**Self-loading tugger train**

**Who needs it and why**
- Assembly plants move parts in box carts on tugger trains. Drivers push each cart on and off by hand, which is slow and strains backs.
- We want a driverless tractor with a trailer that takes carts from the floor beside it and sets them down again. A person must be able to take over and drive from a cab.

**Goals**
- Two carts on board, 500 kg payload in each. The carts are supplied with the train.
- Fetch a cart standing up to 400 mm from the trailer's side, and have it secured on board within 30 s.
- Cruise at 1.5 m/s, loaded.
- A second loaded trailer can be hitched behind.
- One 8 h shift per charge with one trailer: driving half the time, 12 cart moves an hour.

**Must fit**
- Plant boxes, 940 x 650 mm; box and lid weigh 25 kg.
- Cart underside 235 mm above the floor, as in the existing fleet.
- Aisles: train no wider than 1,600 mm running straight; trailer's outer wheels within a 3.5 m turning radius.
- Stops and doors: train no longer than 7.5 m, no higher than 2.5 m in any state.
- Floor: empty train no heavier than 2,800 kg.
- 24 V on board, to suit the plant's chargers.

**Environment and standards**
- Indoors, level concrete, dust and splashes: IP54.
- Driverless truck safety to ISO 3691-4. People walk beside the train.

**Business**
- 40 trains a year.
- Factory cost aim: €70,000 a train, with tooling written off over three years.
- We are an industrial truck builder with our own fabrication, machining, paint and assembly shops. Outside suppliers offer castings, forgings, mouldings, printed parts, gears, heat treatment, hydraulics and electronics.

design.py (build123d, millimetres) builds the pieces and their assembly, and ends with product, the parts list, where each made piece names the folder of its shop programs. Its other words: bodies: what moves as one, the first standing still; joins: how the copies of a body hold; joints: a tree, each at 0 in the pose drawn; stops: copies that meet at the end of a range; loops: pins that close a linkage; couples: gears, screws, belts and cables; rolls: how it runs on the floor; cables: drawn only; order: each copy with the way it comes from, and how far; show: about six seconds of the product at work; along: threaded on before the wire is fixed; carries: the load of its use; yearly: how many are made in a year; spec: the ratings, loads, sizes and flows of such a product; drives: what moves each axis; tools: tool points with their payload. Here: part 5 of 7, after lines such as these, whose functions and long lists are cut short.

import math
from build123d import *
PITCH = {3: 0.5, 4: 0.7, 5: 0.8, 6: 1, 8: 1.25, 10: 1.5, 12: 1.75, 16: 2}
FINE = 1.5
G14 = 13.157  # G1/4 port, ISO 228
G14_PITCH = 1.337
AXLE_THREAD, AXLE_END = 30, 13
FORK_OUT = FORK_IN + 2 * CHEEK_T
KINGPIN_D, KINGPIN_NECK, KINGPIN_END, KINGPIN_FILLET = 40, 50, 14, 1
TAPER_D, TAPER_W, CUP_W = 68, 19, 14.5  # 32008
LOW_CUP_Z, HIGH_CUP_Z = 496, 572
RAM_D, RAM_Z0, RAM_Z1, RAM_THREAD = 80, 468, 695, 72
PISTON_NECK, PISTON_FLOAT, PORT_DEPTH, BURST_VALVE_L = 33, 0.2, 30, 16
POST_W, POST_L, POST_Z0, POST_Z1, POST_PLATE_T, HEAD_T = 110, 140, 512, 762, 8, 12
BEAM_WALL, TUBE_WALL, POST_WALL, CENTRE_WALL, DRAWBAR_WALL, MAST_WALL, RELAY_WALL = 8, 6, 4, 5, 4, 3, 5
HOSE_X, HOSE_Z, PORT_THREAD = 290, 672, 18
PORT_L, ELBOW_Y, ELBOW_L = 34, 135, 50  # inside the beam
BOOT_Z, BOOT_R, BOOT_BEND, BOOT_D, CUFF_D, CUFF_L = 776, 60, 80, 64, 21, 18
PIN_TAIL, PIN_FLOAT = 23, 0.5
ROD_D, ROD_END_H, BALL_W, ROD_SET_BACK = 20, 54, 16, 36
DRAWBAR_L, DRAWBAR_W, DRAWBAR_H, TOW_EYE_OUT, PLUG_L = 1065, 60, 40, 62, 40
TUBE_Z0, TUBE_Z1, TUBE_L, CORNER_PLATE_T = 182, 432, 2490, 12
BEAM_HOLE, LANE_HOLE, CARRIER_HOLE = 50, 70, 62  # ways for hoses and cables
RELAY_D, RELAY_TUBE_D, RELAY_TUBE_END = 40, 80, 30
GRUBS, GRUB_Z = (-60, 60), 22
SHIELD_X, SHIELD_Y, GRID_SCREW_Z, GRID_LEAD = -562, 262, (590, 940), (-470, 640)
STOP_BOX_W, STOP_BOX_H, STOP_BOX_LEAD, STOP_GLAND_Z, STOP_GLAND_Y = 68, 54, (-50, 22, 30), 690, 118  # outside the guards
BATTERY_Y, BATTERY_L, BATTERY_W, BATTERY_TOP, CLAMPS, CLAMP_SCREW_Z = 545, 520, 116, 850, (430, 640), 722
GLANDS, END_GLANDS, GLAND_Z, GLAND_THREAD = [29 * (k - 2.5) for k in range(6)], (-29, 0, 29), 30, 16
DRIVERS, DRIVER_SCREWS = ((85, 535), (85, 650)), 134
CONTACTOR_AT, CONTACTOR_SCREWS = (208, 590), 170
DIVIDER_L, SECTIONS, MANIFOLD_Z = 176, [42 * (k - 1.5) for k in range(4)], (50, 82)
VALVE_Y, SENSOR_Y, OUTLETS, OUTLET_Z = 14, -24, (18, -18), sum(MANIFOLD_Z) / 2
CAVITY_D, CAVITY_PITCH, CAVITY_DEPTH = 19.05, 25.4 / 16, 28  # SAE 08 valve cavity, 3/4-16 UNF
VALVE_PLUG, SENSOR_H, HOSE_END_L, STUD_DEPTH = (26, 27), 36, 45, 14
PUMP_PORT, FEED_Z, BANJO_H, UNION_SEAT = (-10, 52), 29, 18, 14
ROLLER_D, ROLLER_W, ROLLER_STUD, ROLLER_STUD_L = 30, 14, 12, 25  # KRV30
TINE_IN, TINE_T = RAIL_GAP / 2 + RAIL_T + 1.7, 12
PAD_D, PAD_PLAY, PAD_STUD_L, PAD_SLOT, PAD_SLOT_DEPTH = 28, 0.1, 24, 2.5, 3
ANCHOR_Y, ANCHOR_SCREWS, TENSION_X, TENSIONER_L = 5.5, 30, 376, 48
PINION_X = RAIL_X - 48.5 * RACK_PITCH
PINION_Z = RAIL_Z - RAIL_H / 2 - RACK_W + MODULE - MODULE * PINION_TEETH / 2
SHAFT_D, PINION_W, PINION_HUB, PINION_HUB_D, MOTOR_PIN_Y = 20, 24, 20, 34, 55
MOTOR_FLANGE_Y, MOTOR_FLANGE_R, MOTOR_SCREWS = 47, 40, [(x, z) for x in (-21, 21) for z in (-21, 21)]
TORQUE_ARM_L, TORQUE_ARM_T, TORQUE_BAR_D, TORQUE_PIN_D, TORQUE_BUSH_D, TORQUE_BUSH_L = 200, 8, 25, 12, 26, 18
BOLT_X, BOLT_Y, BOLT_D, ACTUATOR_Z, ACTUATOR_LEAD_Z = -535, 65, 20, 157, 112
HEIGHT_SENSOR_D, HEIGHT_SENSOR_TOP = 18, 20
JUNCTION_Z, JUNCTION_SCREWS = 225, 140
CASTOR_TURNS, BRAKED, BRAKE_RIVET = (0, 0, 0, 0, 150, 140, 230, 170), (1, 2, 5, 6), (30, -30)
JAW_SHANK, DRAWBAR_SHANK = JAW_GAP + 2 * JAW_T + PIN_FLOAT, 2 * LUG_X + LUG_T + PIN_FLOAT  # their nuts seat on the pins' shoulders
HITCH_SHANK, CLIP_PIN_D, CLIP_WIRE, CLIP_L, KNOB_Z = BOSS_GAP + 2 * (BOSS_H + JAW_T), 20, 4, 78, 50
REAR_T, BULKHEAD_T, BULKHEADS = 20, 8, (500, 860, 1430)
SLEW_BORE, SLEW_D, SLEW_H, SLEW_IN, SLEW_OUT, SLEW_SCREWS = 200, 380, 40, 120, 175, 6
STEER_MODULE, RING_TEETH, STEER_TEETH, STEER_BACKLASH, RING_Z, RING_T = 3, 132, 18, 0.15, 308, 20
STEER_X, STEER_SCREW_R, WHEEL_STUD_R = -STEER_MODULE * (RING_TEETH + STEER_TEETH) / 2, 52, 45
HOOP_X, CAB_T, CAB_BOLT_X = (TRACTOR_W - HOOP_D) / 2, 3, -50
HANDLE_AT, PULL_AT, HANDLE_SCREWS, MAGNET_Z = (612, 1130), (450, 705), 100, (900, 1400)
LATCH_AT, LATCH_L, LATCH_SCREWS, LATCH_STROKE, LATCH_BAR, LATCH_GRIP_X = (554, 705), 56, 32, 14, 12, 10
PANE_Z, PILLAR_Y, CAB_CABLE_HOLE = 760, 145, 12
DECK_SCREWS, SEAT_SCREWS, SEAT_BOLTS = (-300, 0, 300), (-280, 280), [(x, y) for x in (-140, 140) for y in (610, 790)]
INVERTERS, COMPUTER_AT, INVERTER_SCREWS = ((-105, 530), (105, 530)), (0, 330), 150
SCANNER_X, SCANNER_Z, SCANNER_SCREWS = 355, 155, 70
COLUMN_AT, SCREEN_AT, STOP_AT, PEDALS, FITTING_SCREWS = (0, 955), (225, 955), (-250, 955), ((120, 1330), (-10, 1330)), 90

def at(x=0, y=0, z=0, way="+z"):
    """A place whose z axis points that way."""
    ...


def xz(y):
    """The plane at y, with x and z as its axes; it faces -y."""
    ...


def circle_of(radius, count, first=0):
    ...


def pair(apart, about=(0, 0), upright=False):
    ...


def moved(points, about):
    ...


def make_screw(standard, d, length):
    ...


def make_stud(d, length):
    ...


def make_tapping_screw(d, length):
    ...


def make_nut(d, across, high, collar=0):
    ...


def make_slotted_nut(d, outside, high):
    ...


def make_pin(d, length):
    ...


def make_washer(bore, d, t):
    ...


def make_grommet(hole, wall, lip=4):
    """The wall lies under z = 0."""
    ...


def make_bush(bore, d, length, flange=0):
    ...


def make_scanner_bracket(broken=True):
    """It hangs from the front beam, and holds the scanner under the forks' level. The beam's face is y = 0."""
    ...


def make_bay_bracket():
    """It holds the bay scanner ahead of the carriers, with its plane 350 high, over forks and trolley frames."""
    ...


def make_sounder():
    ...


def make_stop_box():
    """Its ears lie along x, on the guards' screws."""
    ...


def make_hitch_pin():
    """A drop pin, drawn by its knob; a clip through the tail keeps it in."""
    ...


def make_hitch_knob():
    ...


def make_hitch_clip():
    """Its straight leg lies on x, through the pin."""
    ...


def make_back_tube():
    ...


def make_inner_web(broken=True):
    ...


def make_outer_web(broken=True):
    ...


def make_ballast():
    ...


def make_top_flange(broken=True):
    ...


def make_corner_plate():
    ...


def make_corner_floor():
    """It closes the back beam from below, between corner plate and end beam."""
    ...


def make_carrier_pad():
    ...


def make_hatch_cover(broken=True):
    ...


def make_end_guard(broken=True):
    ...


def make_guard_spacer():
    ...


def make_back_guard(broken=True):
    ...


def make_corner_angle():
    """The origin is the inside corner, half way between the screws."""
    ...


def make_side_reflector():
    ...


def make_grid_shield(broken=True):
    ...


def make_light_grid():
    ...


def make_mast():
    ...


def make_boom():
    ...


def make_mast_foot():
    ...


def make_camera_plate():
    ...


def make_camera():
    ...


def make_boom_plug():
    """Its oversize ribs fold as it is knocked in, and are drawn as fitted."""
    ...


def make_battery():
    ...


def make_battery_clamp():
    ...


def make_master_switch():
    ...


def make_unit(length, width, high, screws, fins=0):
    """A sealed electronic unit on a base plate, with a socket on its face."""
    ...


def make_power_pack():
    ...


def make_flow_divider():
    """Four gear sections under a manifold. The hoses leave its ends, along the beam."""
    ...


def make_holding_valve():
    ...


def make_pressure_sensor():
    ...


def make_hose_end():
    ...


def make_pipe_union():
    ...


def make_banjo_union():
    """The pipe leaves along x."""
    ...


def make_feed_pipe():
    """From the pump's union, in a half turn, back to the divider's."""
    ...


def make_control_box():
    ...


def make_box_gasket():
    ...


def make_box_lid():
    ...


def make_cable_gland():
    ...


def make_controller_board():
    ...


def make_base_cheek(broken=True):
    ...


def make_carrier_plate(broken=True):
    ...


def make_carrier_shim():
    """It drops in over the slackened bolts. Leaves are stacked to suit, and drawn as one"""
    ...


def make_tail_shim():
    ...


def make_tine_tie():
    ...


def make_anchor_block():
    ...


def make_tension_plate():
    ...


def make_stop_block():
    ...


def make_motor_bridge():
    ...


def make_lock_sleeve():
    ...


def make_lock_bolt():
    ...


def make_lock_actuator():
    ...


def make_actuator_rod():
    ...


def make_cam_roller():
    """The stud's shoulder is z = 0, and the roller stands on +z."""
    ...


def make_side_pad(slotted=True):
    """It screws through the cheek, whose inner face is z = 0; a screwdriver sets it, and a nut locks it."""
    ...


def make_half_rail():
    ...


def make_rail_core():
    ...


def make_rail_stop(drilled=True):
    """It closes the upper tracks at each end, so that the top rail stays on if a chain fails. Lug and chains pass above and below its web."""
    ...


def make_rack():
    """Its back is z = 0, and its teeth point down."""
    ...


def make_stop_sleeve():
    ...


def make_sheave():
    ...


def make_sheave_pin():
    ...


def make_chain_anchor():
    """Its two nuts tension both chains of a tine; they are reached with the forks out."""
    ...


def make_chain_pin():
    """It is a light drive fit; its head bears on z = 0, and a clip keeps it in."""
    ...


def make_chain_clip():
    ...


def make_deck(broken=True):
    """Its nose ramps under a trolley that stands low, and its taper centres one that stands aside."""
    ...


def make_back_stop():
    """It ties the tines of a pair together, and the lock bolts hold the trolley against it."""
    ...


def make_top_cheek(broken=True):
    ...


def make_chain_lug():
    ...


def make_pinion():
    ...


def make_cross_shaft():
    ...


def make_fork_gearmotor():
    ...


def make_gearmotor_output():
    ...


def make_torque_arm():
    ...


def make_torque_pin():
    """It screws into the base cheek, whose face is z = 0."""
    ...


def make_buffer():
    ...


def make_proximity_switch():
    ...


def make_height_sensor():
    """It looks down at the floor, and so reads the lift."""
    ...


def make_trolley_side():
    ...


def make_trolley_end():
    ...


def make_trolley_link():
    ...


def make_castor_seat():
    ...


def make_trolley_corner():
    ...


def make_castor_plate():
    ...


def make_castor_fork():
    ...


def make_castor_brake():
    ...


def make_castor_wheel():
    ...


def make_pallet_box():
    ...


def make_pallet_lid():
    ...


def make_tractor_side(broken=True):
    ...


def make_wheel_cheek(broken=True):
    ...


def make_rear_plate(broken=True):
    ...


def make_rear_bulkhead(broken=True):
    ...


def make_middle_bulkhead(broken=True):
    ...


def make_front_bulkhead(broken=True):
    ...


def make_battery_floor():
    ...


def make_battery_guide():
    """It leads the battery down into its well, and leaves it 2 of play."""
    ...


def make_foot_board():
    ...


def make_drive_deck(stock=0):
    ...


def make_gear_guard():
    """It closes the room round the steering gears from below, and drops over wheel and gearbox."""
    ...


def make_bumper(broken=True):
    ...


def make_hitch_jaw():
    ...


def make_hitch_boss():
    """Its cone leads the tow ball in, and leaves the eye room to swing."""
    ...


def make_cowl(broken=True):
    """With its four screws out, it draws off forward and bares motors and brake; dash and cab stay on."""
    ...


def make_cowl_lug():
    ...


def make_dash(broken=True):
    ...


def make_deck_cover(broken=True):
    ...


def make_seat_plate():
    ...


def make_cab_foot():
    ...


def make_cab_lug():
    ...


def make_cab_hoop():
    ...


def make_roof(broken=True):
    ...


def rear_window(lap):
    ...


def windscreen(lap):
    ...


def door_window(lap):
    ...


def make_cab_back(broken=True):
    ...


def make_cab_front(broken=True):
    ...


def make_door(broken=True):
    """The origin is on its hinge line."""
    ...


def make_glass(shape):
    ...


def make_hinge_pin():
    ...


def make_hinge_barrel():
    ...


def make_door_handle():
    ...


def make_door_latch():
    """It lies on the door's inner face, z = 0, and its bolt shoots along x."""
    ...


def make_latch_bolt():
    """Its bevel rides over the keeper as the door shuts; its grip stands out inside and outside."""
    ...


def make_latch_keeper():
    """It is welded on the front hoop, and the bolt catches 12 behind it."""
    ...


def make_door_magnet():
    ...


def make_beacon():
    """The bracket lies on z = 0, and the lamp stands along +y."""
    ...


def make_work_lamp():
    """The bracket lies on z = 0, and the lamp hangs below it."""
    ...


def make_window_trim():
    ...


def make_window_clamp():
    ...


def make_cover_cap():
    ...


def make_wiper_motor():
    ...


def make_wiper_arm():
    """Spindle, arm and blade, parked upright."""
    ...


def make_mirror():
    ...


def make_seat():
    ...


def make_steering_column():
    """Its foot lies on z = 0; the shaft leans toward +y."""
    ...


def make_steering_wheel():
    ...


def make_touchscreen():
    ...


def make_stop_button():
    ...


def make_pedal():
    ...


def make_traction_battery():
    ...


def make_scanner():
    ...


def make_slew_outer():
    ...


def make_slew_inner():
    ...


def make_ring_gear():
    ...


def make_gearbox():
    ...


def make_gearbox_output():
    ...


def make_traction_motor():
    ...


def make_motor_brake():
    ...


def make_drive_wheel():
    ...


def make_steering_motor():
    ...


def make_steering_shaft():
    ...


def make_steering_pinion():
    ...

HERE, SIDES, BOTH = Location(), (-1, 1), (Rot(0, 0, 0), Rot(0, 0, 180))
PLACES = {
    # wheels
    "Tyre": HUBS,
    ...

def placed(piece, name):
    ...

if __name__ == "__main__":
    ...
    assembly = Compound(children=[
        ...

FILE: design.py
        *placed(make_nut(24, 36, 12), "Tow eye nut"),  # Tow eye nut
        *placed(make_back_tube(), "Back tube"),  # Back tube
        *placed(make_inner_web(), "Inner web"),  # Inner web
        *placed(make_outer_web(), "Outer web"),  # Outer web
        *placed(make_ballast(), "Ballast"),  # Ballast
        *placed(make_nut(8, 14, 6.5), "Web nut"),  # Web nut
        *placed(make_grommet(BEAM_HOLE, TUBE_WALL), "Tube grommet"),  # Tube grommet
        *placed(make_grommet(BEAM_HOLE, BEAM_WALL), "Beam grommet"),  # Beam grommet
        *placed(make_top_flange(), "Top flange"),  # Top flange
        *placed(make_corner_plate(), "Corner plate"),  # Corner plate
        *placed(make_corner_floor(), "Corner floor"),  # Corner floor
        *placed(make_carrier_pad(), "Carrier pad"),  # Carrier pad
        *placed(make_hatch_cover(), "Hatch cover"),  # Hatch cover
        *placed(make_screw("ISO7380", 5, 8), "Hatch screw"),  # Hatch screw
        *placed(make_end_guard(), "End guard"),  # End guard
        *placed(make_guard_spacer(), "Guard spacer"),  # Guard spacer
        *placed(make_stud(8, 70), "End guard stud"),  # End guard stud
        *placed(make_nut(8, 13, 6.8, 2.4), "End guard nut"),  # End guard nut
        *placed(make_back_guard(), "Back guard"),  # Back guard
        *placed(make_screw("ISO4017", 8, 12), "Back guard screw"),  # Back guard screw
        *placed(make_corner_angle(), "Corner angle"),  # Corner angle
        *placed(make_side_reflector(), "Side reflector"),  # Side reflector
        *placed(make_screw("ISO7380", 6, 16), "Corner screw"),  # Corner screw
        *placed(make_nut(6, 10, 5.2, 1.8), "Corner nut"),  # Corner nut
        *placed(make_grid_shield(), "Grid shield"),  # Grid shield
        *placed(make_light_grid(), "Light grid"),  # Light grid
        *placed(make_cable_gland(), "Grid gland"),  # Grid gland
        *placed(make_screw("ISO7380", 6, 10), "Shield screw"),  # Shield screw
        *placed(make_scanner_bracket(), "Scanner bracket"),  # Scanner bracket
        *placed(make_screw("ISO4017", 8, 16), "Bracket bolt"),  # Bracket bolt
        *placed(make_cable_gland(), "Scanner gland"),  # Scanner gland
        *placed(make_bay_bracket(), "Bay bracket"),  # Bay bracket
        *placed(make_screw("ISO4762", 6, 16), "Bay bracket screw"),  # Bay bracket screw
        *placed(make_sounder(), "Sounder"),  # Sounder
        *placed(make_screw("ISO4762", 6, 12), "Sounder screw"),  # Sounder screw
        *placed(make_stop_box(), "Stop box"),  # Stop box
        *placed(make_screw("ISO7380", 6, 20), "Stop box screw"),  # Stop box screw
        *placed(make_cable_gland(), "Stop gland"),  # Stop gland
        *placed(make_mast(), "Mast"),  # Mast
        *placed(make_boom(), "Boom"),  # Boom
        *placed(make_boom_plug(), "Boom plug"),  # Boom plug
        *placed(make_mast_foot(), "Mast foot"),  # Mast foot
        *placed(make_screw("ISO4017", 10, 20), "Mast bolt"),  # Mast bolt
        *placed(make_camera_plate(), "Camera plate"),  # Camera plate
        *placed(make_camera(), "Camera"),  # Camera
        *placed(make_screw("ISO7380", 5, 10), "Camera screw"),  # Camera screw
        *placed(make_battery(), "Battery"),  # Battery
        *placed(make_battery_clamp(), "Battery clamp"),  # Battery clamp
        *placed(make_screw("ISO4017", 8, 16), "Clamp screw"),  # Clamp screw
        *placed(make_master_switch(), "Master switch"),  # Master switch
        *placed(make_unit(116, 100, 40, DRIVER_SCREWS, 9), "Fork driver"),  # Fork driver
        *placed(make_unit(150, 64, 80, CONTACTOR_SCREWS), "Contactor"),  # Contactor
        *placed(make_control_box(), "Control box"),  # Control box
        *placed(make_screw("ISO4762", 6, 12), "Switch screw"),  # Switch screw
        *placed(make_screw("ISO4762", 6, 12), "Unit screw"),  # Unit screw
        *placed(make_controller_board(), "Controller board"),  # Controller board
        *placed(make_tapping_screw(2.9, 9.5), "Board screw"),  # Board screw
        *placed(make_box_gasket(), "Box gasket"),  # Box gasket
        *placed(make_box_lid(), "Box lid"),  # Box lid
        *placed(make_tapping_screw(4.8, 16), "Lid screw"),  # Lid screw
        *placed(make_cable_gland(), "Cable gland"),  # Cable gland
        *placed(make_nut(GLAND_THREAD, 20, 4), "Gland nut"),  # Gland nut
        *placed(make_power_pack(), "Power pack"),  # Power pack
        *placed(make_flow_divider(), "Flow divider"),  # Flow divider
        *placed(make_holding_valve(), "Holding valve"),  # Holding valve
        *placed(make_pressure_sensor(), "Pressure sensor"),  # Pressure sensor
        *placed(make_hose_end(), "Hose end"),  # Hose end
        *placed(make_pipe_union(), "Pipe union"),  # Pipe union
        *placed(make_banjo_union(), "Banjo union"),  # Banjo union

        *placed(make_feed_pipe(), "Feed pipe"),  # Feed pipe
        *placed(make_screw("ISO4762", 8, 16), "Pack screw"),  # Pack screw
        *placed(make_carrier_plate(), "Carrier plate"),  # Carrier plate
        *placed(make_washer(17, 30, 3), "Carrier washer"),  # Carrier washer
        *placed(make_screw("ISO4017", 16, 40), "Carrier bolt"),  # Carrier bolt
        *placed(make_carrier_shim(), "Carrier shim"),  # Carrier shim
        *placed(make_tail_shim(), "Tail shim"),  # Tail shim
        *placed(make_screw("ISO7380", 6, 10), "Shim screw"),  # Shim screw
        *placed(make_base_cheek(), "Base cheek"),  # Base cheek
        *placed(make_tine_tie(), "Tine tie"),  # Tine tie
        *placed(make_anchor_block(), "Anchor block"),  # Anchor block
        *placed(make_screw("ISO4762", 6, 20), "Anchor screw"),  # Anchor screw
        *placed(make_tension_plate(), "Tension plate"),  # Tension plate
        *placed(make_chain_anchor(), "Chain anchor"),  # Chain anchor
        *placed(make_nut(8, 13, 6.8), "Tension nut"),  # Tension nut
        *placed(make_stop_block(), "Stop block"),  # Stop block
        *placed(make_motor_bridge(), "Motor bridge"),  # Motor bridge
        *placed(make_lock_sleeve(), "Lock sleeve"),  # Lock sleeve
        *placed(make_lock_bolt(), "Lock bolt"),  # Lock bolt
        *placed(make_lock_actuator(), "Lock actuator"),  # Lock actuator
        *placed(make_actuator_rod(), "Actuator rod"),  # Actuator rod
        *placed(make_cam_roller(), "Base roller"),  # Base roller
        *placed(make_nut(ROLLER_STUD, 18, 6), "Base roller nut"),  # Base roller nut
        *placed(make_buffer(), "Buffer"),  # Buffer
        *placed(make_proximity_switch(), "Proximity switch"),  # Proximity switch
        *placed(make_height_sensor(), "Height sensor"),  # Height sensor
        *placed(make_half_rail(), "Half rail"),  # Half rail
        *placed(make_rail_core(), "Rail core"),  # Rail core
        *placed(make_screw("ISO4762", 8, 35), "Rail screw"),  # Rail screw
        *placed(make_rail_stop(), "Rail stop"),  # Rail stop
        *placed(make_screw("ISO10642", 6, 20), "Rail stop screw"),  # Rail stop screw
        *placed(make_rack(), "Rack"),  # Rack
        *placed(make_screw("ISO4762", 6, 30), "Rack screw"),  # Rack screw
        *placed(make_stop_sleeve(), "Stop sleeve"),  # Stop sleeve
        *placed(make_screw("ISO4762", 6, 30), "Stop screw"),  # Stop screw
        *placed(make_sheave(), "Sheave"),  # Sheave
        *placed(make_sheave_pin(), "Sheave pin"),  # Sheave pin
        *placed(make_deck(), "Deck"),  # Deck
        *placed(make_back_stop(), "Back stop"),  # Back stop
        *placed(make_screw("ISO4017", 8, 20), "Back stop bolt"),  # Back stop bolt
        *placed(make_unit(120, 44, 24, JUNCTION_SCREWS), "Junction box"),  # Junction box
        *placed(make_screw("ISO4762", 6, 12), "Junction screw"),  # Junction screw
        *placed(make_top_cheek(), "Top cheek"),  # Top cheek
        *placed(make_chain_lug(), "Chain lug"),  # Chain lug
        *placed(make_chain_pin(), "Chain pin"),  # Chain pin
        *placed(make_chain_clip(), "Chain clip"),  # Chain clip
        *placed(make_cam_roller(), "Top roller"),  # Top roller
        *placed(make_nut(ROLLER_STUD, 18, 6), "Top roller nut"),  # Top roller nut
        *placed(make_side_pad(), "Side pad"),  # Side pad
        *placed(make_nut(ROLLER_STUD, 18, 6), "Side pad nut"),  # Side pad nut
        *placed(make_pinion(), "Pinion"),  # Pinion
        *placed(make_bush(SHAFT_D + 0.04, SHAFT_D + 3.06, 16.5, 30), "Shaft bush"),  # Shaft bush
        *placed(make_cross_shaft(), "Cross shaft"),  # Cross shaft
        *placed(make_pin(6, 32), "Spring pin"),  # Spring pin
        *placed(make_fork_gearmotor(), "Fork gearmotor"),  # Fork gearmotor
        *placed(make_gearmotor_output(), "Gearmotor output"),  # Gearmotor output
        *placed(make_screw("ISO4762", 6, 20), "Gearmotor screw"),  # Gearmotor screw
        *placed(make_torque_arm(), "Torque arm"),  # Torque arm
        *placed(make_bush(TORQUE_PIN_D - 0.2, TORQUE_BUSH_D + 0.4, TORQUE_BUSH_L), "Torque bush"),  # Torque bush
        *placed(make_torque_pin(), "Torque pin"),  # Torque pin
        *placed(make_trolley_side(), "Trolley side"),  # Trolley side
        *placed(make_trolley_end(), "Trolley end"),  # Trolley end
        *placed(make_trolley_link(), "Trolley link"),  # Trolley link
        *placed(make_castor_seat(), "Castor seat"),  # Castor seat
        *placed(make_trolley_corner(), "Trolley corner"),  # Trolley corner
        *placed(make_castor_plate(), "Castor plate"),  # Castor plate
        *placed(make_castor_fork(), "Castor fork"),  # Castor fork
        *placed(make_castor_brake(), "Castor brake"),  # Castor brake
        *placed(make_castor_wheel(), "Castor wheel"),  # Castor wheel
        *placed(make_castor_wheel(), "Antistatic wheel"),  # Antistatic wheel
        *placed(make_screw("ISO4017", 10, 16), "Castor bolt"),  # Castor bolt
        *placed(make_pallet_box(), "Pallet box"),  # Pallet box
        *placed(make_pallet_lid(), "Pallet lid"),  # Pallet lid
        *placed(make_tractor_side(), "Tractor side"),  # Tractor side
        *placed(make_wheel_cheek(), "Wheel cheek"),  # Wheel cheek
        *placed(make_rear_plate(), "Rear plate"),  # Rear plate
        *placed(make_rear_bulkhead(), "Rear bulkhead"),  # Rear bulkhead
        *placed(make_middle_bulkhead(), "Middle bulkhead"),  # Middle bulkhead
        *placed(make_front_bulkhead(), "Front bulkhead"),  # Front bulkhead
        *placed(make_battery_floor(), "Battery floor"),  # Battery floor
        *placed(make_battery_guide(), "Battery guide"),  # Battery guide
        *placed(make_foot_board(), "Foot board"),  # Foot board
        *placed(make_drive_deck(), "Drive deck"),  # Drive deck
        *placed(make_gear_guard(), "Gear guard"),  # Gear guard
        *placed(make_screw("ISO7380", 6, 12), "Gear guard screw"),  # Gear guard screw
        *placed(make_grommet(LANE_HOLE, BULKHEAD_T), "Bulkhead grommet"),  # Bulkhead grommet
        *placed(make_bumper(), "Bumper"),  # Bumper
        *placed(make_hitch_jaw(), "Hitch jaw"),  # Hitch jaw
        *placed(make_hitch_boss(), "Hitch boss"),  # Hitch boss
        *placed(make_hitch_pin(), "Hitch pin"),  # Hitch pin
        *placed(make_hitch_knob(), "Hitch knob"),  # Hitch knob
        *placed(make_hitch_clip(), "Hitch clip"),  # Hitch clip
        *placed(make_cab_lug(), "Cab lug"),  # Cab lug
        *placed(make_cowl(), "Cowl"),  # Cowl
        *placed(make_cowl_lug(), "Cowl lug"),  # Cowl lug
        *placed(make_screw("ISO7380", 6, 12), "Cowl screw"),  # Cowl screw
        *placed(make_dash(), "Dash"),  # Dash
        *placed(make_deck_cover(), "Deck cover"),  # Deck cover
        *placed(make_seat_plate(), "Seat plate"),  # Seat plate
        *placed(make_screw("ISO7380", 6, 12), "Panel screw"),  # Panel screw
        *placed(make_seat(), "Seat"),  # Seat
        *placed(make_screw("ISO4017", 8, 16), "Seat bolt"),  # Seat bolt
        *placed(make_cab_foot(), "Cab foot"),  # Cab foot
        *placed(make_screw("ISO4017", 10, 20), "Cab bolt"),  # Cab bolt
        *placed(make_cab_hoop(), "Cab hoop"),  # Cab hoop
        *placed(make_roof(), "Roof"),  # Roof
        *placed(make_cab_back(), "Cab back"),  # Cab back
        *placed(make_cab_front(), "Cab front"),  # Cab front
        *placed(make_glass(rear_window(15)), "Rear window"),  # Rear window
        *placed(make_window_trim(), "Window trim"),  # Window trim
        *placed(make_glass(windscreen(15)), "Windscreen"),  # Windscreen
        *placed(make_door(), "Door"),  # Door
        *placed(make_glass(door_window(15)), "Door window"),  # Door window
        *placed(make_hinge_pin(), "Hinge pin"),  # Hinge pin
        *placed(make_hinge_barrel(), "Hinge barrel"),  # Hinge barrel
        *placed(make_door_handle(), "Door handle"),  # Door handle
        *placed(make_screw("ISO7380", 6, 12), "Handle screw"),  # Handle screw
        *placed(make_door_magnet(), "Door magnet"),  # Door magnet
        *placed(make_door_latch(), "Door latch"),  # Door latch
        *placed(make_latch_bolt(), "Latch bolt"),  # Latch bolt
        *placed(make_screw("ISO7380", 6, 12), "Latch screw"),  # Latch screw
        *placed(make_latch_keeper(), "Latch keeper"),  # Latch keeper
        *placed(make_beacon(), "Beacon"),  # Beacon
        *placed(make_work_lamp(), "Work lamp"),  # Work lamp
        *placed(make_window_clamp(), "Window clamp"),  # Window clamp
        *placed(make_grommet(CAB_CABLE_HOLE, CAB_T, 1.5), "Wiper grommet"),  # Wiper grommet
        *placed(make_cover_cap(), "Cover cap"),  # Cover cap
        *placed(make_wiper_motor(), "Wiper motor"),  # Wiper motor
        *placed(make_wiper_arm(), "Wiper arm"),  # Wiper arm
        *placed(make_mirror(), "Mirror"),  # Mirror
        *placed(make_screw("ISO7380", 5, 10), "Cab screw"),  # Cab screw
        *placed(make_nut(5, 10, 4), "Cab nut"),  # Cab nut
        *placed(make_steering_column(), "Steering column"),  # Steering column
        *placed(make_steering_wheel(), "Steering wheel"),  # Steering wheel
        *placed(make_touchscreen(), "Touchscreen"),  # Touchscreen
        *placed(make_screw("ISO7380", 6, 12), "Fascia screw"),  # Fascia screw
        *placed(make_stop_button(), "Stop button"),  # Stop button
        *placed(make_slotted_nut(22, 32, 6), "Stop button nut"),  # Stop button nut
        *placed(make_pedal(), "Pedal"),  # Pedal
        *placed(make_pedal(), "Brake pedal"),  # Brake pedal
        *placed(make_traction_battery(), "Traction battery"),  # Traction battery
        *placed(make_unit(130, 190, 80, INVERTER_SCREWS, 9), "Traction inverter"),  # Traction inverter
        *placed(make_unit(130, 150, 55, INVERTER_SCREWS, 9), "Steering inverter"),  # Steering inverter
        *placed(make_unit(130, 160, 70, INVERTER_SCREWS), "Computer"),  # Computer
        *placed(make_screw("ISO4762", 6, 10), "Inverter screw"),  # Inverter screw
        *placed(make_scanner(), "Scanner"),  # Scanner
        *placed(make_screw("ISO4762", 6, 20), "Scanner screw"),  # Scanner screw
        *placed(make_slew_outer(), "Slew outer"),  # Slew outer
        *placed(make_slew_inner(), "Slew inner"),  # Slew inner
        *placed(make_screw("ISO4762", 10, 40), "Slew bolt"),  # Slew bolt
        *placed(make_screw("ISO4762", 10, 75), "Ring screw"),  # Ring screw
        *placed(make_ring_gear(), "Ring gear"),  # Ring gear
        *placed(make_gearbox(), "Gearbox"),  # Gearbox
        *placed(make_gearbox_output(), "Gearbox output"),  # Gearbox output
        *placed(make_traction_motor(), "Traction motor"),  # Traction motor
        *placed(make_motor_brake(), "Motor brake"),  # Motor brake
        *placed(make_drive_wheel(), "Drive wheel"),  # Drive wheel
        *placed(make_screw("ISO4017", 12, 25), "Wheel bolt"),  # Wheel bolt
        *placed(make_steering_motor(), "Steering motor"),  # Steering motor
        *placed(make_steering_shaft(), "Steering shaft"),  # Steering shaft
        *placed(make_steering_pinion(), "Steering pinion"),  # Steering pinion
        *placed(make_screw("ISO4762", 8, 25), "Steering motor screw"),  # Steering motor screw
    ])


# The product

S355, S235, C45, ALLOY = "structural steel S355", "mild steel S235", "steel C45", "alloy steel 42CrMo4"
STAINLESS, TURNING, HARD = "stainless steel 304", "free-cutting steel 11SMnPb30", "bearing steel"
ORANGE, GREY, RED, BLUE, SILVER, BLACK, ZINC, BRIGHT = "#f68a0a paint", "#39444f paint", "#dc2f20 paint", "#4f88dc paint", "#d9dae0 paint", "black paint", "zinc steel", "stainless steel"
WHEEL = "solid elastic wheel 365 x 112, non-marking, on a steel rim, 900 kg"
ROD_END = "lined rod end SA12T/K, male M12"
TOW_EYE = "lined rod end SA25T/K, male M24 x 2"
PILLOW = "plummer bearing unit P208 for a 40 shaft"
ROLLER = "full-complement cam follower KRV30, 30 x 14, stud M12 x 1.5, with thrust bearing"
WELD_NUT = "hexagon weld nut M8, DIN 929"
ACTUATOR = "linear screw actuator 24 V 20 W, 250 N, 30 mm/s, stroke 30, self-locking, with reversing driver and two end switches"
FORK_MOTOR = "worm gear motor 24 V 500 W, 40:1, 60 rpm, 50 N m, hollow shaft 20, with brake, encoder and slip clutch"
CASTOR = "swivel castor, top plate 140 x 110, 160 x 50 nylon wheel, 350 kg, 195 high"
HINGE = "weld-on bullet hinge 20 x 80"
LATCH = "slam latch with a spring-loaded bolt, stroke 14, worked from both sides"
COLUMN = "steering wheel with horn push, column and two-channel encoder"
SLEW = "slewing bearing 200 x 380 x 40, with centring bore and spigot, six bolts in each ring"
DRIVE_UNIT = "drive unit: AC motor 24 V 3 kW with encoder and spring brake, bevel gearbox 20:1"
WIPER = "wiper gear motor 24 V 20 W, with arm and 400 blade"
STEER_MOTOR = "planetary gear motor 24 V 400 W, 75 rpm, 35 N m, with spring brake and two-channel absolute multi-turn encoder"


def made(folder, material, finish, **more):
    return {"folder": folder, "material": material, "finish": finish, **more}


def bought(name, material, finish, grams, **more):
    return {"bought": name, "material": material, "finish": finish, "grams": grams, **more}


def thread(outside, d, pitch, start, end):
    return {"male": outside, "d": d, "pitch": pitch, "from": list(start), "to": list(end)}


def male(d, start, end, pitch=FINE):
    return thread(True, d, pitch, (0, 0, start), (0, 0, end))


def female(d, start, end, pitch=FINE):
    return thread(False, d, pitch, (0, 0, start), (0, 0, end))


def tapped(d, plane, points, depth, pitch=None):
    return [thread(False, d, pitch or PITCH[d], plane.from_local_coords((*p, 0)), plane.from_local_coords((*p, depth))) for p in points]


G14_STUD = [male(G14, 0, -11, G14_PITCH)]
PIECES = {
    "Tyre": bought(WHEEL, "rubber", "#c2aa7c rubber", 9000),
    "Rim": bought(WHEEL, "steel", BLACK, 5200),
    "Wheel bearing inner": bought("ball bearing 6207-2RS, 35 x 72 x 17", HARD, HARD, 120),
    "Wheel bearing outer": bought("ball bearing 6207-2RS, 35 x 72 x 17", HARD, HARD, 170),
    "Hub spacer": made("hub_spacer", S235, ZINC),
    "Axle spacer": made("axle_spacer", S235, ZINC),
    "Axle": made("axle", STAINLESS, BRIGHT, threads=[male(AXLE_THREAD, s * (FORK_OUT / 2 + AXLE_END), s * (FORK_OUT / 2 - 2.5)) for s in SIDES]),
    "Axle nut": bought("self-locking slotted nut GUK M30 x 1.5", "steel", ZINC, 55, threads=[female(AXLE_THREAD, 0, 10.9)]),
    "Fork cheek": made("fork_cheek", S355, GREY),
    "Fork crown": made("fork_crown", S355, GREY),
    "Fork web": made("fork_web", S355, GREY),
    "Kingpin": made("kingpin", ALLOY, GREY, threads=[male(KINGPIN_D, HIGH_CUP_Z + TAPER_W + KINGPIN_END, HIGH_CUP_Z + TAPER_W - 1)]),
    "Guard side": made("guard_side", STAINLESS, BRIGHT),
    "Guard hoop": made("guard_hoop", STAINLESS, BRIGHT),
    "Guard rib": made("guard_rib", STAINLESS, BRIGHT),
    "Flap": made("flap", "rubber NBR", "#8f1f22 rubber"),
    "Flap strip": made("flap_strip", STAINLESS, BRIGHT),
    "Flap screw": {"bought": "TAPPING 4.8x13", "finish": ZINC},
    "Axle cover": made("axle_cover", STAINLESS, BRIGHT),
    "Axle cover screw": {"bought": "ISO7380 M5x10", "finish": ZINC},
    "Taper cup": bought("taper roller bearing 32008, 40 x 68 x 19", HARD, HARD, 89),
    "Taper cone": bought("taper roller bearing 32008, 40 x 68 x 19", HARD, HARD, 181),
    "Kingpin seal": bought("rotary shaft seal 50 x 68 x 8, type A", "rubber NBR", "black rubber", 22),
    "Kingpin nut": bought("self-locking slotted nut GUK M40 x 1.5", "steel", ZINC, 85, threads=[female(KINGPIN_D, 0, 11.3)]),
    "Ram sleeve": made("ram_sleeve", S355, "chrome", threads=[female(RAM_THREAD, RAM_Z1 - 4, RAM_Z1 - 24)]),
    "Ram bush": bought("wrapped composite bush 80 x 85 x 40", "bronze", "bronze", 190),
    "Ram scraper": bought("rod wiper seal 80 x 88 x 7, polyurethane in a steel case", "rubber", "blue rubber", 25),
    "Lift cylinder": made("lift_cylinder", C45, "steel", threads=[male(RAM_THREAD, RAM_Z1 - 20, RAM_Z1 - 3)]),
    "Lift piston": made("lift_piston", C45, "steel", threads=[male(AXLE_THREAD, BOOT_Z + 10, POST_Z1 + 3.5), female(G14, BOOT_Z + 10, BOOT_Z + 10 - PORT_DEPTH, G14_PITCH)]),
    "Piston seal": bought("hydraulic piston seal 40 x 30 x 7, polyurethane u-cup, 400 bar", "rubber", "blue rubber", 4),
    "Seal keeper": made("seal_keeper", "phosphor bronze", "bronze"),
    "Head plate": made("head_plate", S355, ORANGE),
    "Head screw": {"bought": "ISO10642 M8x20", "finish": ZINC},
    "Piston nut": made("piston_nut", TURNING, ZINC, threads=[female(AXLE_THREAD, 4, BOOT_Z - POST_Z1 - PISTON_FLOAT + 9)]),
    "Burst valve": bought("hose-burst valve cartridge G1/4, shuts at 4 l/min, 350 bar", "steel", ZINC, 10, threads=[male(G14, 0, BURST_VALVE_L, G14_PITCH)]),
    "Hose nipple": bought("hydraulic hose fitting G1/4, DN6", "steel", ZINC, 40, threads=G14_STUD),
    "Boot": bought("rubber bellows boot 56 to 13", "rubber", "black rubber", 70),
    "Boot clip": bought("stepless ear clamp 64 x 7", STAINLESS, BRIGHT, 8),
    "Cuff clip": bought("stepless ear clamp 21 x 7", STAINLESS, BRIGHT, 3),
    "Rear beam": made("rear_beam", S355, ORANGE),
    "Front beam": made("front_beam", S355, ORANGE),
    "Beam cap": made("beam_cap", S355, ORANGE),
    "Beam tab": made("beam_tab", S355, ORANGE),
    "Beam tab screw": {"bought": "ISO4762 M8x12", "finish": ZINC},
    "Beam cover": made("beam_cover", S235, ORANGE),
    "Cover screw": {"bought": "ISO7380 M6x12", "finish": ZINC},
    "Open post": made("open_post", S355, ORANGE),
    "Back post": made("back_post", S355, ORANGE),
    "Post nut": bought(WELD_NUT, S235, "steel", 6, threads=[female(8, 0, 6.5, 1.25)]),
    "Post plate": made("post_plate", S355, ORANGE),
    "Post barrel": made("post_barrel", S355, ORANGE),
    "Bearing pad": made("bearing_pad", S355, ORANGE),
    "Centre post": made("centre_post", S355, ORANGE),
    "Jaw nut": bought(WELD_NUT, S235, "steel", 6, threads=[female(8, 0, 6.5, 1.25)]),
    "Centre plate": made("centre_plate", S355, ORANGE),
    "Pivot tube": made("pivot_tube", S355, ORANGE),
    "Pivot bush": bought("wrapped composite bush 50 x 55 x 40", "bronze", "bronze", 120),
    "Lock stop": made("lock_stop", S355, ORANGE),
    "Entry guide": made("entry_guide", S235, ORANGE),
    "Guide screw": {"bought": "ISO7380 M8x16", "finish": ZINC},
    "Relay guard": made("relay_guard", S355, RED),
    "Relay guard screw": {"bought": "ISO7380 M8x20", "finish": ZINC},
    "Jaw plate": made("jaw_plate", S355, RED),
    "Jaw bar": made("jaw_bar", S355, RED),
    "Jaw washer": {"bought": "ISO7089 M8", "finish": ZINC},
    "Jaw screw": {"bought": "ISO4017 M8x25", "finish": ZINC},
    "Jaw pin": made("jaw_pin", C45, ZINC, threads=[male(16, -JAW_SHANK - PIN_TAIL, -JAW_SHANK - 4, 2)]),
    "Pin nut": {"bought": "ISO7040 M16", "finish": ZINC},
    "Socket": bought("heavy-duty socket, 16 pins and a shielded data pair, in a housing with locking clip, IP65", "aluminium", "#b4b7bd paint", 200),
    "Cable plug": bought("heavy-duty plug, 16 pins and a shielded data pair, in a hood, IP65", "aluminium", "#b4b7bd paint", 250),
    "Loop plug": bought("heavy-duty plug, 16 pins, in a blanked hood, IP65, with two wire bridges and a 120 ohm bus terminator", "aluminium", "#b4b7bd paint", 250),
    "Charge socket": bought("battery charging socket 24 V 160 A, keyed", "PA6", "black plastic", 300),
    "Socket screw": {"bought": "ISO4762 M6x12", "finish": ZINC},
    "Coupler": bought("flat-face hydraulic quick coupler, with bulkhead stem M18 x 1.5 and 24 degree cone", "steel", ZINC, 250, threads=[male(PORT_THREAD, 0, -PORT_L)]),
    "Bulkhead nipple": bought("hydraulic bulkhead fitting M18 x 1.5, 24 degree cone, DN6", "steel", ZINC, 90, threads=[male(PORT_THREAD, 0, -PORT_L)]),
    "Bulkhead nut": bought("bulkhead lock nut M18 x 1.5, DIN 80705", "steel", ZINC, 11, threads=[female(PORT_THREAD, 0, 6)]),
    "Hose elbow": bought("hydraulic hose end, 90 degree elbow with swivel nut M18 x 1.5, DN6", "steel", ZINC, 85, threads=[female(PORT_THREAD, 0, 12)]),
    "Steering lever": made("steering_lever", S355, GREY),
    "Pivot shaft": made("pivot_shaft", S355, GREY, threads=[male(45, POST_Z1 + 34, POST_Z1 + 4.5)]),
    "Hinge eye": made("hinge_eye", S355, GREY),
    "Thrust washer": made("thrust_washer", "phosphor bronze", "bronze"),
    "Pivot nut": made("pivot_nut", TURNING, ZINC, threads=[female(45, 3, 24)]),
    "Pivot grub": bought("brass-tipped grub screw M8 x 12", "steel", "blackened steel", 3, threads=[male(8, 0, -12, 1.25)]),
    "Pivot cap": bought("soft protective cap for M45", "TPE", "black plastic", 30, flexible=True),
    "Track rod": made("track_rod", S355, ZINC),
    "Cross rod": made("cross_rod", S355, ZINC),
    "Rod hexagon": made("rod_hexagon", S355, ZINC),
    "Rod end": bought(ROD_END, "steel", ZINC, 59, threads=[thread(True, 12, 1.75, (-ROD_END_H, 0, 0), (-21, 0, 0))]),
    "Rod ball": bought(ROD_END, HARD, "chrome", 26),
    "Rod nut": {"bought": "ISO4035 M12", "finish": ZINC},
    "Short spacer": made("short_spacer", ALLOY, ZINC),
    "Long spacer": made("long_spacer", ALLOY, ZINC),
    "Short ball bolt": bought("hexagon bolt ISO 4014 M12 x 60, 8.8", "steel", ZINC, 68, threads=[male(12, -60, -30, 1.75)]),
    "Long ball bolt": bought("hexagon bolt ISO 4014 M12 x 80, 8.8", "steel", ZINC, 86, threads=[male(12, -80, -50, 1.75)]),
    "Ball nut": {"bought": "ISO7040 M12", "finish": ZINC},
    "Relay tube": made("relay_tube", S355, GREY),
    "Relay stub": made("relay_stub", S355, GREY),
    "Pendant lever": made("pendant_lever", S355, GREY),
    "Relay hub": made("relay_hub", S355, GREY),
    "Relay pin": bought("spring pin ISO 8752 12 x 55", "spring steel", "blackened steel", 31),
    "Pillow block": bought(PILLOW, "cast iron", "#2c4a6e paint", 1400),
    "Pillow insert": bought(PILLOW, HARD, HARD, 640, threads=[t for turn in GRUBS for t in tapped(8, Plane(Rot(0, 0, turn) * at(RELAY_D / 2, 0, GRUB_Z, "+x")), [(0, 0)], 6.5)]),
    "Grub screw": {"bought": "ISO4026 M8x6"},
    "Pillow washer": {"bought": "ISO7089 M16"},
    "Pillow bolt": {"bought": "ISO4017 M16x35"},
    "Drawbar head": made("drawbar_head", S355, GREY),
    "Drawbar lug": made("drawbar_lug", S355, GREY),
    "Drawbar stop lug": made("drawbar_stop_lug", S355, GREY),
    "Drawbar tube": made("drawbar_tube", S355, GREY),
    "Drawbar plug": made("drawbar_plug", S355, GREY, threads=[female(24, 0, PLUG_L, 2)]),
    "Drawbar pin": made("drawbar_pin", C45, ZINC, threads=[male(16, -DRAWBAR_SHANK - PIN_TAIL, -DRAWBAR_SHANK - 4, 2)]),
    "Tow eye": bought(TOW_EYE, "steel", ZINC, 480, threads=[thread(True, 24, 2, (-94, 0, 0), (-37, 0, 0))]),
    "Tow ball": bought(TOW_EYE, HARD, "chrome", 170),
    "Tow eye nut": {"bought": "ISO4035 M24x2"},
    "Back tube": made("back_tube", S355, ORANGE),
    "Inner web": made("inner_web", S355, ORANGE),
    "Outer web": made("outer_web", S355, ORANGE),
    "Ballast": made("ballast", S235, ORANGE),
    "Web nut": bought(WELD_NUT, S235, "steel", 6, threads=[female(8, 0, 6.5, 1.25)]),
    "Tube grommet": bought("rubber grommet for a 50 mm hole, 6 mm panel", "rubber EPDM", "black rubber", 6, flexible=True),
    "Beam grommet": bought("rubber grommet for a 50 mm hole, 8 mm panel", "rubber EPDM", "black rubber", 7, flexible=True),
    "Top flange": made("top_flange", S355, ORANGE),
    "Corner plate": made("corner_plate", S355, ORANGE),
    "Corner floor": made("corner_floor", S355, ORANGE),
    "Carrier pad": made("carrier_pad", S355, ORANGE),
    "Hatch cover": made("hatch_cover", S235, ORANGE),
    "Hatch screw": {"bought": "ISO7380 M5x8"},
    "End guard": made("end_guard", S355, ORANGE),
    "Guard spacer": made("guard_spacer", TURNING, "blackened steel"),
    "End guard stud": {"bought": "ROD M8x70", "finish": ZINC},
    "End guard nut": {"bought": "ISO7040 M8", "finish": ZINC},
    "Back guard": made("back_guard", S235, ORANGE),
    "Back guard screw": {"bought": "ISO4017 M8x12", "finish": ZINC},
    "Corner angle": made("corner_angle", S235, ORANGE),
    "Side reflector": bought("self-adhesive amber reflector 50 x 30", "acrylic", "#f2a005 plastic", 9),
    "Corner screw": {"bought": "ISO7380 M6x16", "finish": ZINC},
    "Corner nut": {"bought": "ISO7040 M6", "finish": ZINC},
    "Grid shield": made("grid_shield", S235, BLACK),
    "Light grid": bought("time-of-flight light curtain, range 3 m, 24 V 3 W", "aluminium", BLACK, 450, threads=tapped(6, Plane.YZ, [(0, z) for z in GRID_SCREW_Z], 12)),
    "Grid gland": bought("cable gland M16 x 1.5, IP68", "PA6", "grey plastic", 9, threads=[male(GLAND_THREAD, 0, -10)]),
    "Shield screw": {"bought": "ISO7380 M6x10", "finish": ZINC},
    "Scanner bracket": made("scanner_bracket", S235, GREY),
    "Bracket bolt": {"bought": "ISO4017 M8x16"},
    "Scanner gland": bought("cable gland M16 x 1.5, IP68", "PA6", "grey plastic", 9, threads=[male(GLAND_THREAD, 0, -10)]),
    "Bay bracket": made("bay_bracket", S235, GREY),
    "Bay bracket screw": {"bought": "ISO4762 M6x16"},
    "Sounder": bought("electronic horn and warning buzzer 24 V 5 W, 105 dB, IP67", "PA6", "black plastic", 180),
    "Sounder screw": {"bought": "ISO4762 M6x12"},
    "Stop box": bought("yellow enclosure for one 22 mm button, with mounting ears and gland, IP66", "PC", "#e8c21a plastic", 150, threads=[female(22, STOP_BOX_H, STOP_BOX_H - 16)]),
    "Stop box screw": {"bought": "ISO7380 M6x20", "finish": ZINC},
    "Stop gland": bought("cable gland M16 x 1.5, IP68", "PA6", "grey plastic", 9, threads=[male(GLAND_THREAD, 0, -10)]),
    "Mast": made("mast", S235, ORANGE),
    "Boom": made("boom", S235, ORANGE),
    "Boom plug": bought("ribbed tube plug 80 x 50", "LDPE", "grey plastic", 25),
    "Mast foot": made("mast_foot", S235, ORANGE),
    "Mast bolt": {"bought": "ISO4017 M10x20"},
    "Camera plate": made("camera_plate", S235, ORANGE),
    "Camera": bought("3D dome camera, finds the trolley and sends its place by CAN and its picture by single-pair Ethernet, 24 V 4 W, IP66", "aluminium", "white paint", 480),
    "Camera screw": {"bought": "ISO7380 M5x10"},
    "Battery": bought("lithium iron phosphate battery 24 V 120 Ah, with protection board, thermistor and fused charge port", "ABS", "black plastic", 32000,
                      threads=tapped(8, Plane.XY.offset(BATTERY_TOP - TUBE_Z1), [(0, y - BATTERY_Y) for y in CLAMPS], -16)),
    "Battery clamp": made("battery_clamp", S235, "#c9b25a zinc steel"),
    "Clamp screw": {"bought": "ISO4017 M8x16"},
    "Master switch": bought("battery master switch 24 V 250 A", "PA6", "black plastic", 260),
    "Fork driver": bought("DC motor controller 24 V 60 A, CAN, with brake output, encoder input and a limit input that blocks one direction", "aluminium", "#30343a paint", 650),
    "Contactor": bought("main contactor 24 V 150 A, two channels, with a 10 A auxiliary contact and fuses of 150, 2 x 40 and 10 A", "PA6", "black plastic", 900),
    "Control box": made("control_box", "PA12", "grey plastic"),
    "Switch screw": {"bought": "ISO4762 M6x12"},
    "Unit screw": {"bought": "ISO4762 M6x12"},
    "Controller board": made("controller_board", "FR4", "green"),
    "Board screw": {"bought": "TAPPING 2.9x9.5"},
    "Box gasket": made("box_gasket", "rubber EPDM", "black rubber"),
    "Box lid": made("box_lid", "aluminium 5052-H32", "aluminium"),
    "Lid screw": {"bought": "TAPPING 4.8x16"},
    "Cable gland": bought("cable gland M16 x 1.5, IP68", "PA6", "grey plastic", 9, threads=[male(GLAND_THREAD, 0, -10)]),
    "Gland nut": bought("hex lock nut M16 x 1.5", "PA6", "grey plastic", 2, threads=[female(GLAND_THREAD, 0, 4)]),
    "Power pack": bought("hydraulic power pack 24 V 1.2 kW, 6 l/min, 160 bar, with 1.5 l tank, relief, load-holding and lowering valves, and a pressure-compensated lowering regulator of 6 l/min", "aluminium", "#30343a paint", 11000,
                         threads=tapped(G14, xz(PUMP_PORT[1]), [(PUMP_PORT[0], FEED_Z)], STUD_DEPTH, G14_PITCH)),
    "Flow divider": bought("gear flow divider, four sections with phasing relief valves, on a manifold with a valve cavity and a gauge port for each outlet, G1/4", "aluminium", "aluminium", 4200, threads=[
        *tapped(CAVITY_D, Plane.XY.offset(MANIFOLD_Z[1]), [(x, VALVE_Y) for x in SECTIONS], -CAVITY_DEPTH, CAVITY_PITCH),
        *tapped(G14, Plane.XY.offset(MANIFOLD_Z[1]), [(x, SENSOR_Y) for x in SECTIONS], -STUD_DEPTH, G14_PITCH), *tapped(G14, Plane.YZ.offset(-DIVIDER_L / 2), [(0, FEED_Z)], STUD_DEPTH, G14_PITCH),
        *[t for s in SIDES for t in tapped(G14, Plane.YZ.offset(s * DIVIDER_L / 2), [(y, OUTLET_Z) for y in OUTLETS], -s * STUD_DEPTH, G14_PITCH)]]),
    "Holding valve": bought("solenoid poppet valve cartridge 3/4-16 UNF, normally closed, leak-free, 250 bar, coil 24 V 12 W", "steel", "black plastic", 290, threads=[male(CAVITY_D, 0, 3 - CAVITY_DEPTH, CAVITY_PITCH)]),
    "Pressure sensor": bought("pressure sensor G1/4, 0 to 160 bar, 0.5%, 0 to 10 V, 24 V", STAINLESS, BRIGHT, 55, threads=G14_STUD),
    "Hose end": bought("hydraulic hose end, straight, with swivel stud G1/4 and ferrule, DN6", "steel", ZINC, 65, threads=G14_STUD),
    "Pipe union": bought("straight cutting-ring fitting 8L, stud G1/4, 315 bar", "steel", ZINC, 50, threads=G14_STUD),
    "Banjo union": bought("banjo cutting-ring fitting 8L, hollow bolt G1/4, 315 bar", "steel", ZINC, 130, threads=G14_STUD),
    "Feed pipe": made("feed_pipe", S235, ZINC),
    "Pack screw": {"bought": "ISO4762 M8x16"},
    "Carrier plate": made("carrier_plate", S355, GREY),
    "Carrier washer": {"bought": "ISO7089 M16"},
    "Carrier bolt": {"bought": "ISO4017 M16x40"},
    "Carrier shim": made("carrier_shim", STAINLESS, BRIGHT),
    "Tail shim": made("tail_shim", STAINLESS, BRIGHT),
    "Shim screw": {"bought": "ISO7380 M6x10", "finish": ZINC},
    "Base cheek": made("base_cheek", S355, GREY),
    "Tine tie": made("tine_tie", S355, GREY),
    "Anchor block": made("anchor_block", S355, ZINC),
    "Anchor screw": {"bought": "ISO4762 M6x20"},
    "Tension plate": made("tension_plate", S355, GREY),
    "Chain anchor": bought("leaf chain anchor bolt M8, slotted for an inner end link", "steel", ZINC, 32, threads=[male(8, 20 - TENSIONER_L, 26, 1.25)]),
    "Tension nut": {"bought": "ISO4032 M8"},
    "Stop block": made("stop_block", S355, GREY),
    "Motor bridge": made("motor_bridge", S235, GREY),
    "Lock sleeve": made("lock_sleeve", S355, GREY, threads=[female(24, ACTUATOR_Z, ACTUATOR_Z + 14)]),
    "Lock bolt": made("lock_bolt", STAINLESS, BRIGHT, threads=[female(8, ACTUATOR_Z + 16, ACTUATOR_Z + 32, 1.25)]),
    "Lock actuator": bought(ACTUATOR, "aluminium", "aluminium", 520, threads=[male(24, 0, 12)]),
    "Actuator rod": bought(ACTUATOR, "steel", ZINC, 170, threads=[male(8, 16, 29, 1.25)]),
    "Base roller": bought(ROLLER, HARD, HARD, 88, threads=[male(ROLLER_STUD, -TINE_T, -ROLLER_STUD_L)]),
    "Base roller nut": {"bought": "ISO4035 M12x1.5"},
    "Buffer": bought("rubber buffer 40 x 30, stud M8 x 23", "rubber", "black rubber", 85, threads=[male(8, 0, -23, 1.25)]),
    "Proximity switch": bought("inductive proximity switch M12 x 1, range 4, 24 V PNP, with lock nut", "brass", "nickel", 30, threads=[male(12, 0, -TINE_T, 1)]),
    "Height sensor": bought("laser distance sensor M18 x 1, 30 to 300 mm, 0 to 10 V, 24 V, with lock nut", "brass", "nickel", 60, threads=[male(HEIGHT_SENSOR_D, 0, -40, 1)]),
    "Half rail": made("half_rail", ALLOY, "blackened steel"),
    "Rail core": made("rail_core", S355, "blackened steel"),
    "Rail screw": {"bought": "ISO4762 M8x35"},
    "Rail stop": made("rail_stop", S355, ZINC),
    "Rail stop screw": {"bought": "ISO10642 M6x20"},
    "Rack": made("rack", C45, "blackened steel"),
    "Rack screw": {"bought": "ISO4762 M6x30"},
    "Stop sleeve": made("stop_sleeve", TURNING, ZINC),
    "Stop screw": {"bought": "ISO4762 M6x30"},
    "Sheave": made("sheave", "phosphor bronze", "bronze"),
    "Sheave pin": made("sheave_pin", C45, "steel"),
    "Deck": made("deck", S355, GREY),
    "Back stop": made("back_stop", S355, GREY),
    "Back stop bolt": {"bought": "ISO4017 M8x20"},
    "Junction box": bought("sensor and actuator distribution box, six ports, 24 V 4 A, IP67", "PA6", "black plastic", 230),
    "Junction screw": {"bought": "ISO4762 M6x12"},
    "Top cheek": made("top_cheek", S355, GREY),
    "Chain lug": made("chain_lug", S355, GREY),
    "Chain pin": bought("leaf chain connecting pin 3.5, hardened, with head and clip groove, for a clevis 8 wide", "steel", "blackened steel", 1),
    "Chain clip": bought("E-clip, retaining washer DIN 6799 size 2.3", "spring steel", "blackened steel", 0.1, flexible=True),
    "Top roller": bought(ROLLER, HARD, HARD, 88, threads=[male(ROLLER_STUD, -TINE_T, -ROLLER_STUD_L)]),
    "Top roller nut": {"bought": "ISO4035 M12x1.5"},
    "Side pad": made("side_pad", "phosphor bronze", "bronze", threads=[male(ROLLER_STUD, -PAD_STUD_L, 2, PITCH[ROLLER_STUD])]),
    "Side pad nut": {"bought": "ISO4035 M12", "finish": ZINC},
    "Pinion": made("pinion", ALLOY, "blackened steel"),
    "Shaft bush": bought("flanged polymer bearing GFM-2023-16", "acetal (POM)", "grey plastic", 3),
    "Cross shaft": made("cross_shaft", C45, "steel"),
    "Spring pin": bought("spring pin ISO 8752 6 x 32", "spring steel", "blackened steel", 5),
    "Fork gearmotor": bought(FORK_MOTOR, "aluminium", "#30343a paint", 8200, threads=tapped(6, xz(-MOTOR_FLANGE_Y), moved(MOTOR_SCREWS, (PINION_X, PINION_Z)), -14)),
    "Gearmotor output": bought(FORK_MOTOR, "steel", "steel", 900),
    "Gearmotor screw": {"bought": "ISO4762 M6x20"},
    "Torque arm": made("torque_arm", S235, ZINC),
    "Torque bush": bought("rubber bush 12 x 26 x 18, 70 Shore A", "rubber NBR", "black rubber", 10),
    "Torque pin": made("torque_pin", C45, ZINC, threads=[male(12, -TINE_T - 2, -4, PITCH[12])]),
    "Trolley side": made("trolley_side", S235, BLUE),
    "Trolley end": made("trolley_end", S235, BLUE),
    "Trolley link": made("trolley_link", S235, BLUE),
    "Castor seat": made("castor_seat", S235, BLUE),
    "Trolley corner": made("trolley_corner", S235, BLUE),
    "Castor plate": bought(CASTOR, "steel", ZINC, 723),
    "Castor fork": bought(CASTOR, "steel", ZINC, 1078),
    "Castor brake": bought(CASTOR, "steel", "#c9b25a zinc steel", 240),
    "Castor wheel": bought(CASTOR, "PA6", "white plastic", 750),
    "Antistatic wheel": bought(CASTOR, "PA6", "black plastic", 750),
    "Castor bolt": {"bought": "ISO4017 M10x16", "finish": ZINC},
    "Pallet box": bought("pallet box 940 x 650", "HDPE", "#a7a9ad plastic", 21000, prop=True),
    "Pallet lid": bought("lid for a pallet box 940 x 650", "HDPE", "#b3b5b9 plastic", 4000, prop=True),
    "Tractor side": made("tractor_side", S235, GREY),
    "Wheel cheek": made("wheel_cheek", S235, GREY),
    "Rear plate": made("rear_plate", S235, GREY),
    "Rear bulkhead": made("rear_bulkhead", S235, GREY),
    "Middle bulkhead": made("middle_bulkhead", S235, GREY),
    "Front bulkhead": made("front_bulkhead", S235, GREY),
    "Battery floor": made("battery_floor", S235, GREY),
    "Battery guide": made("battery_guide", S235, GREY),
    "Foot board": made("foot_board", S235, GREY),
    "Drive deck": made("drive_deck", S235, GREY),
    "Gear guard": made("gear_guard", S235, GREY),
    "Gear guard screw": {"bought": "ISO7380 M6x12"},
    "Bulkhead grommet": bought("rubber grommet for a 70 mm hole, 8 mm panel", "rubber EPDM", "black rubber", 10, flexible=True),
    "Bumper": made("bumper", S235, GREY),
    "Hitch jaw": made("hitch_jaw", S355, GREY),
    "Hitch boss": made("hitch_boss", S355, GREY),

    "Hitch pin": made("hitch_pin", C45, ZINC, threads=[male(10, KNOB_Z + 16, KNOB_Z + 4)]),
    "Hitch knob": bought("ball knob DIN 319 C40, M10, black", "bakelite", "black plastic", 44, threads=[female(10, 0, 18)]),
    "Hitch clip": bought("R-clip 4 mm, for 16 to 20 mm pin, DIN11024, zinc-plated", "spring steel", ZINC, 18, flexible=True),
    "Cab lug": made("cab_lug", S235, GREY),
    "Cowl": made("cowl", S235, GREY),
    "Cowl lug": made("cowl_lug", S235, GREY),
    "Cowl screw": {"bought": "ISO7380 M6x12"},
    "Dash": made("dash", S235, GREY),
    "Deck cover": made("deck_cover", S235, ORANGE),
    "Seat plate": made("seat_plate", S235, GREY),
    "Panel screw": {"bought": "ISO7380 M6x12"},
    "Seat": bought("driver seat with seat switch", "foam", "black plastic", 11000, threads=tapped(8, Plane.XY, SEAT_BOLTS, 16)),
    "Seat bolt": {"bought": "ISO4017 M8x16"},
    "Cab foot": made("cab_foot", S235, SILVER),
    "Cab bolt": {"bought": "ISO4017 M10x20"},
    "Cab hoop": made("cab_hoop", S235, SILVER),
    "Roof": made("roof", S235, SILVER),
    "Cab back": made("cab_back", S235, SILVER),
    "Cab front": made("cab_front", S235, SILVER),
    "Rear window": bought("toughened glass 4 mm, rear window", "glass", "clear", 5000),
    "Window trim": bought("self-adhesive rubber edge trim 18 x 1.5", "rubber EPDM", "black rubber", 85),
    "Windscreen": bought("toughened glass 4 mm, windscreen", "glass", "clear", 4000),
    "Door": made("door", S235, SILVER),
    "Door window": bought("toughened glass 4 mm, door window", "glass", "clear", 4300),
    "Hinge pin": bought(HINGE, "mild steel S235", BLACK, 115),
    "Hinge barrel": bought(HINGE, "mild steel S235", BLACK, 75),
    "Door handle": bought("bow handle, M6 at 100", "PA6", "black plastic", 50, threads=tapped(6, Plane.XY, pair(HANDLE_SCREWS), 14)),
    "Handle screw": {"bought": "ISO7380 M6x12"},
    "Door magnet": bought("ferrite pot magnet 20 mm, 30 N", "steel", ZINC, 14),
    "Door latch": bought(LATCH, "zinc", BLACK, 190, threads=tapped(6, Plane.XY, pair(LATCH_SCREWS, upright=True), 14)),
    "Latch bolt": bought(LATCH, "steel", ZINC, 90),
    "Latch screw": {"bought": "ISO7380 M6x12"},
    "Latch keeper": made("latch_keeper", S235, SILVER),
    "Beacon": bought("amber LED beacon 24 V 6 W with bracket", "PC", "#f2b705 plastic", 400),
    "Work lamp": bought("round LED work lamp 24 V 10 W with bracket", "aluminium", BLACK, 380),
    "Window clamp": bought("window clamp, M5", "PA6", "black plastic", 22, threads=[female(5, 0, 12, 0.8)]),
    "Wiper grommet": bought("rubber grommet for a 12 mm hole, 3 mm panel", "rubber EPDM", "black rubber", 1, flexible=True),
    "Cover cap": bought("self-adhesive cover cap 35", "ABS", "grey plastic", 3),
    "Wiper motor": bought(WIPER, "steel", BLACK, 450),
    "Wiper arm": bought(WIPER, "steel", BLACK, 220),
    "Mirror": bought("rear-view mirror with arm", "ABS", "black plastic", 350),
    "Cab screw": {"bought": "ISO7380 M5x10"},
    "Cab nut": bought("hexagon weld nut M5, DIN 929", S235, "steel", 2, threads=[female(5, 0, 4, 0.8)]),
    "Steering column": bought(COLUMN, "aluminium", BLACK, 1500, threads=tapped(6, Plane.XY, pair(FITTING_SCREWS), 14)),
    "Steering wheel": bought(COLUMN, "PA6", "black plastic", 700),
    "Touchscreen": bought("touchscreen 7 inch, 24 V 8 W, CAN", "ABS", "black plastic", 800, threads=tapped(6, Plane.XY, pair(FITTING_SCREWS), 14)),
    "Fascia screw": {"bought": "ISO7380 M6x12"},
    "Stop button": bought("emergency stop button 22 mm, 40 mm head, twist release, 2 NC", "PA6", "red plastic", 56, threads=[male(22, 0, -13)]),
    "Stop button nut": bought("panel nut M22 x 1.5", "PA6", "grey plastic", 4, threads=[female(22, 0, 6)]),
    "Pedal": bought("accelerator pedal with hall sensor", "PA6", "black plastic", 450),
    "Brake pedal": bought("brake pedal with two-channel hall sensor", "PA6", "black plastic", 450),
    "Traction battery": bought("lithium-ion traction battery 24 V 400 Ah in a steel tray, with protection board, thermistor, fuses and contactor", "steel", "#30343a paint", 130000),  # 70 kg of cells, 15 of electrics, 45 of tray; no ballast
    "Traction inverter": bought("AC traction inverter 24 V 350 A, CAN, with brake output", "aluminium", "#30343a paint", 2400),
    "Steering inverter": bought("steering inverter 24 V 50 A, two channels, CAN", "aluminium", "#30343a paint", 1100),
    "Computer": bought("navigation computer and safety controller with radio and DC converter, 24 V 40 W", "aluminium", "#30343a paint", 1800),
    "Inverter screw": {"bought": "ISO4762 M6x10"},
    "Scanner": bought("safety laser scanner, 275 degrees, switched protective fields, two OSSD outputs, CAN, 24 V 7 W", "aluminium", "#e8c21a paint", 1200, threads=tapped(6, Plane.XY, pair(SCANNER_SCREWS), 14)),
    "Scanner screw": {"bought": "ISO4762 M6x20"},
    "Slew outer": bought(SLEW, HARD, HARD, 12000, threads=tapped(10, Plane.XY, circle_of(SLEW_OUT, SLEW_SCREWS, 30), SLEW_H)),
    "Slew inner": bought(SLEW, HARD, HARD, 9500),
    "Slew bolt": {"bought": "ISO4762 M10x40"},
    "Ring screw": {"bought": "ISO4762 M10x75"},
    "Ring gear": made("ring_gear", C45, "blackened steel"),
    "Gearbox": bought(DRIVE_UNIT, "cast iron", GREY, 26000, threads=tapped(10, Plane.XY.offset(RING_Z), circle_of(SLEW_IN, SLEW_SCREWS), -18)),
    "Gearbox output": bought(DRIVE_UNIT, "steel", "steel", 5500, threads=tapped(12, Plane.XY.offset(20), circle_of(WHEEL_STUD_R, 5), 18)),
    "Traction motor": bought(DRIVE_UNIT, "aluminium", "aluminium", 29000),
    "Motor brake": bought(DRIVE_UNIT, "steel", ZINC, 4500),
    "Drive wheel": bought("polyurethane drive wheel 250 x 100, five bolts", "rubber", "#b0622a rubber", 11000),
    "Wheel bolt": {"bought": "ISO4017 M12x25"},
    "Steering motor": bought(STEER_MOTOR, "aluminium", "#30343a paint", 5600),
    "Steering shaft": bought(STEER_MOTOR, "steel", "steel", 500),
    "Steering pinion": made("steering_pinion", ALLOY, "blackened steel"),
    "Steering motor screw": {"bought": "ISO4762 M8x25"},
}


def one(piece, *numbers):
    return [f"{piece}-{n}" for n in numbers]


def every(*pieces):
    return [f"{p}-{n + 1}" for p in pieces for n in range(len(PLACES[p]))]


def share(k, count, *pieces):
    """The copies that belong to the k-th of count equal units."""
    return [c for p in pieces for per in [len(PLACES[p]) // count] for c in every(p)[k * per:(k + 1) * per]]


def place_of(copy):
    piece, _, number = copy.rpartition("-")
    return PLACES[piece][int(number) - 1]


def triple(v):
    return [round(c, 4) + 0.0 for c in v]


END_NAMES, CORNER_NAMES = ("rear", "front"), ("rear open", "rear back", "front open", "front back")
WHEEL_NAMES = [*[f"{c} wheel" for c in CORNER_NAMES], "tractor left wheel", "tractor right wheel"]
ROD_NAMES = [*[f"{c} rod" for c in CORNER_NAMES], *[f"{e} cross rod" for e in END_NAMES]]
BEAMS = one("Rear beam", 1) + one("Front beam", 1)
POSTS = ["Open post-1", "Back post-1", "Open post-2", "Back post-2"]
AXLE_PARTS = ("Axle", "Axle nut", "Axle spacer", "Hub spacer", "Wheel bearing inner")
GUARD_PARTS = ("Guard side", "Guard hoop", "Guard rib", "Flap", "Flap strip", "Flap screw")
STUD_PARTS = ("Rod ball", "Short spacer", "Short ball bolt", "Ball nut")
CASTOR_BRAKES = {n: [c] for n, c in zip(BRAKED, every("Castor brake"))}
TROLLEY_PARTS = ("Trolley side", "Trolley end", "Trolley link", "Castor seat", "Trolley corner", "Castor plate", "Castor bolt", "Pallet box", "Pallet lid")
CASTOR_WHEELS = every("Castor wheel", "Antistatic wheel")
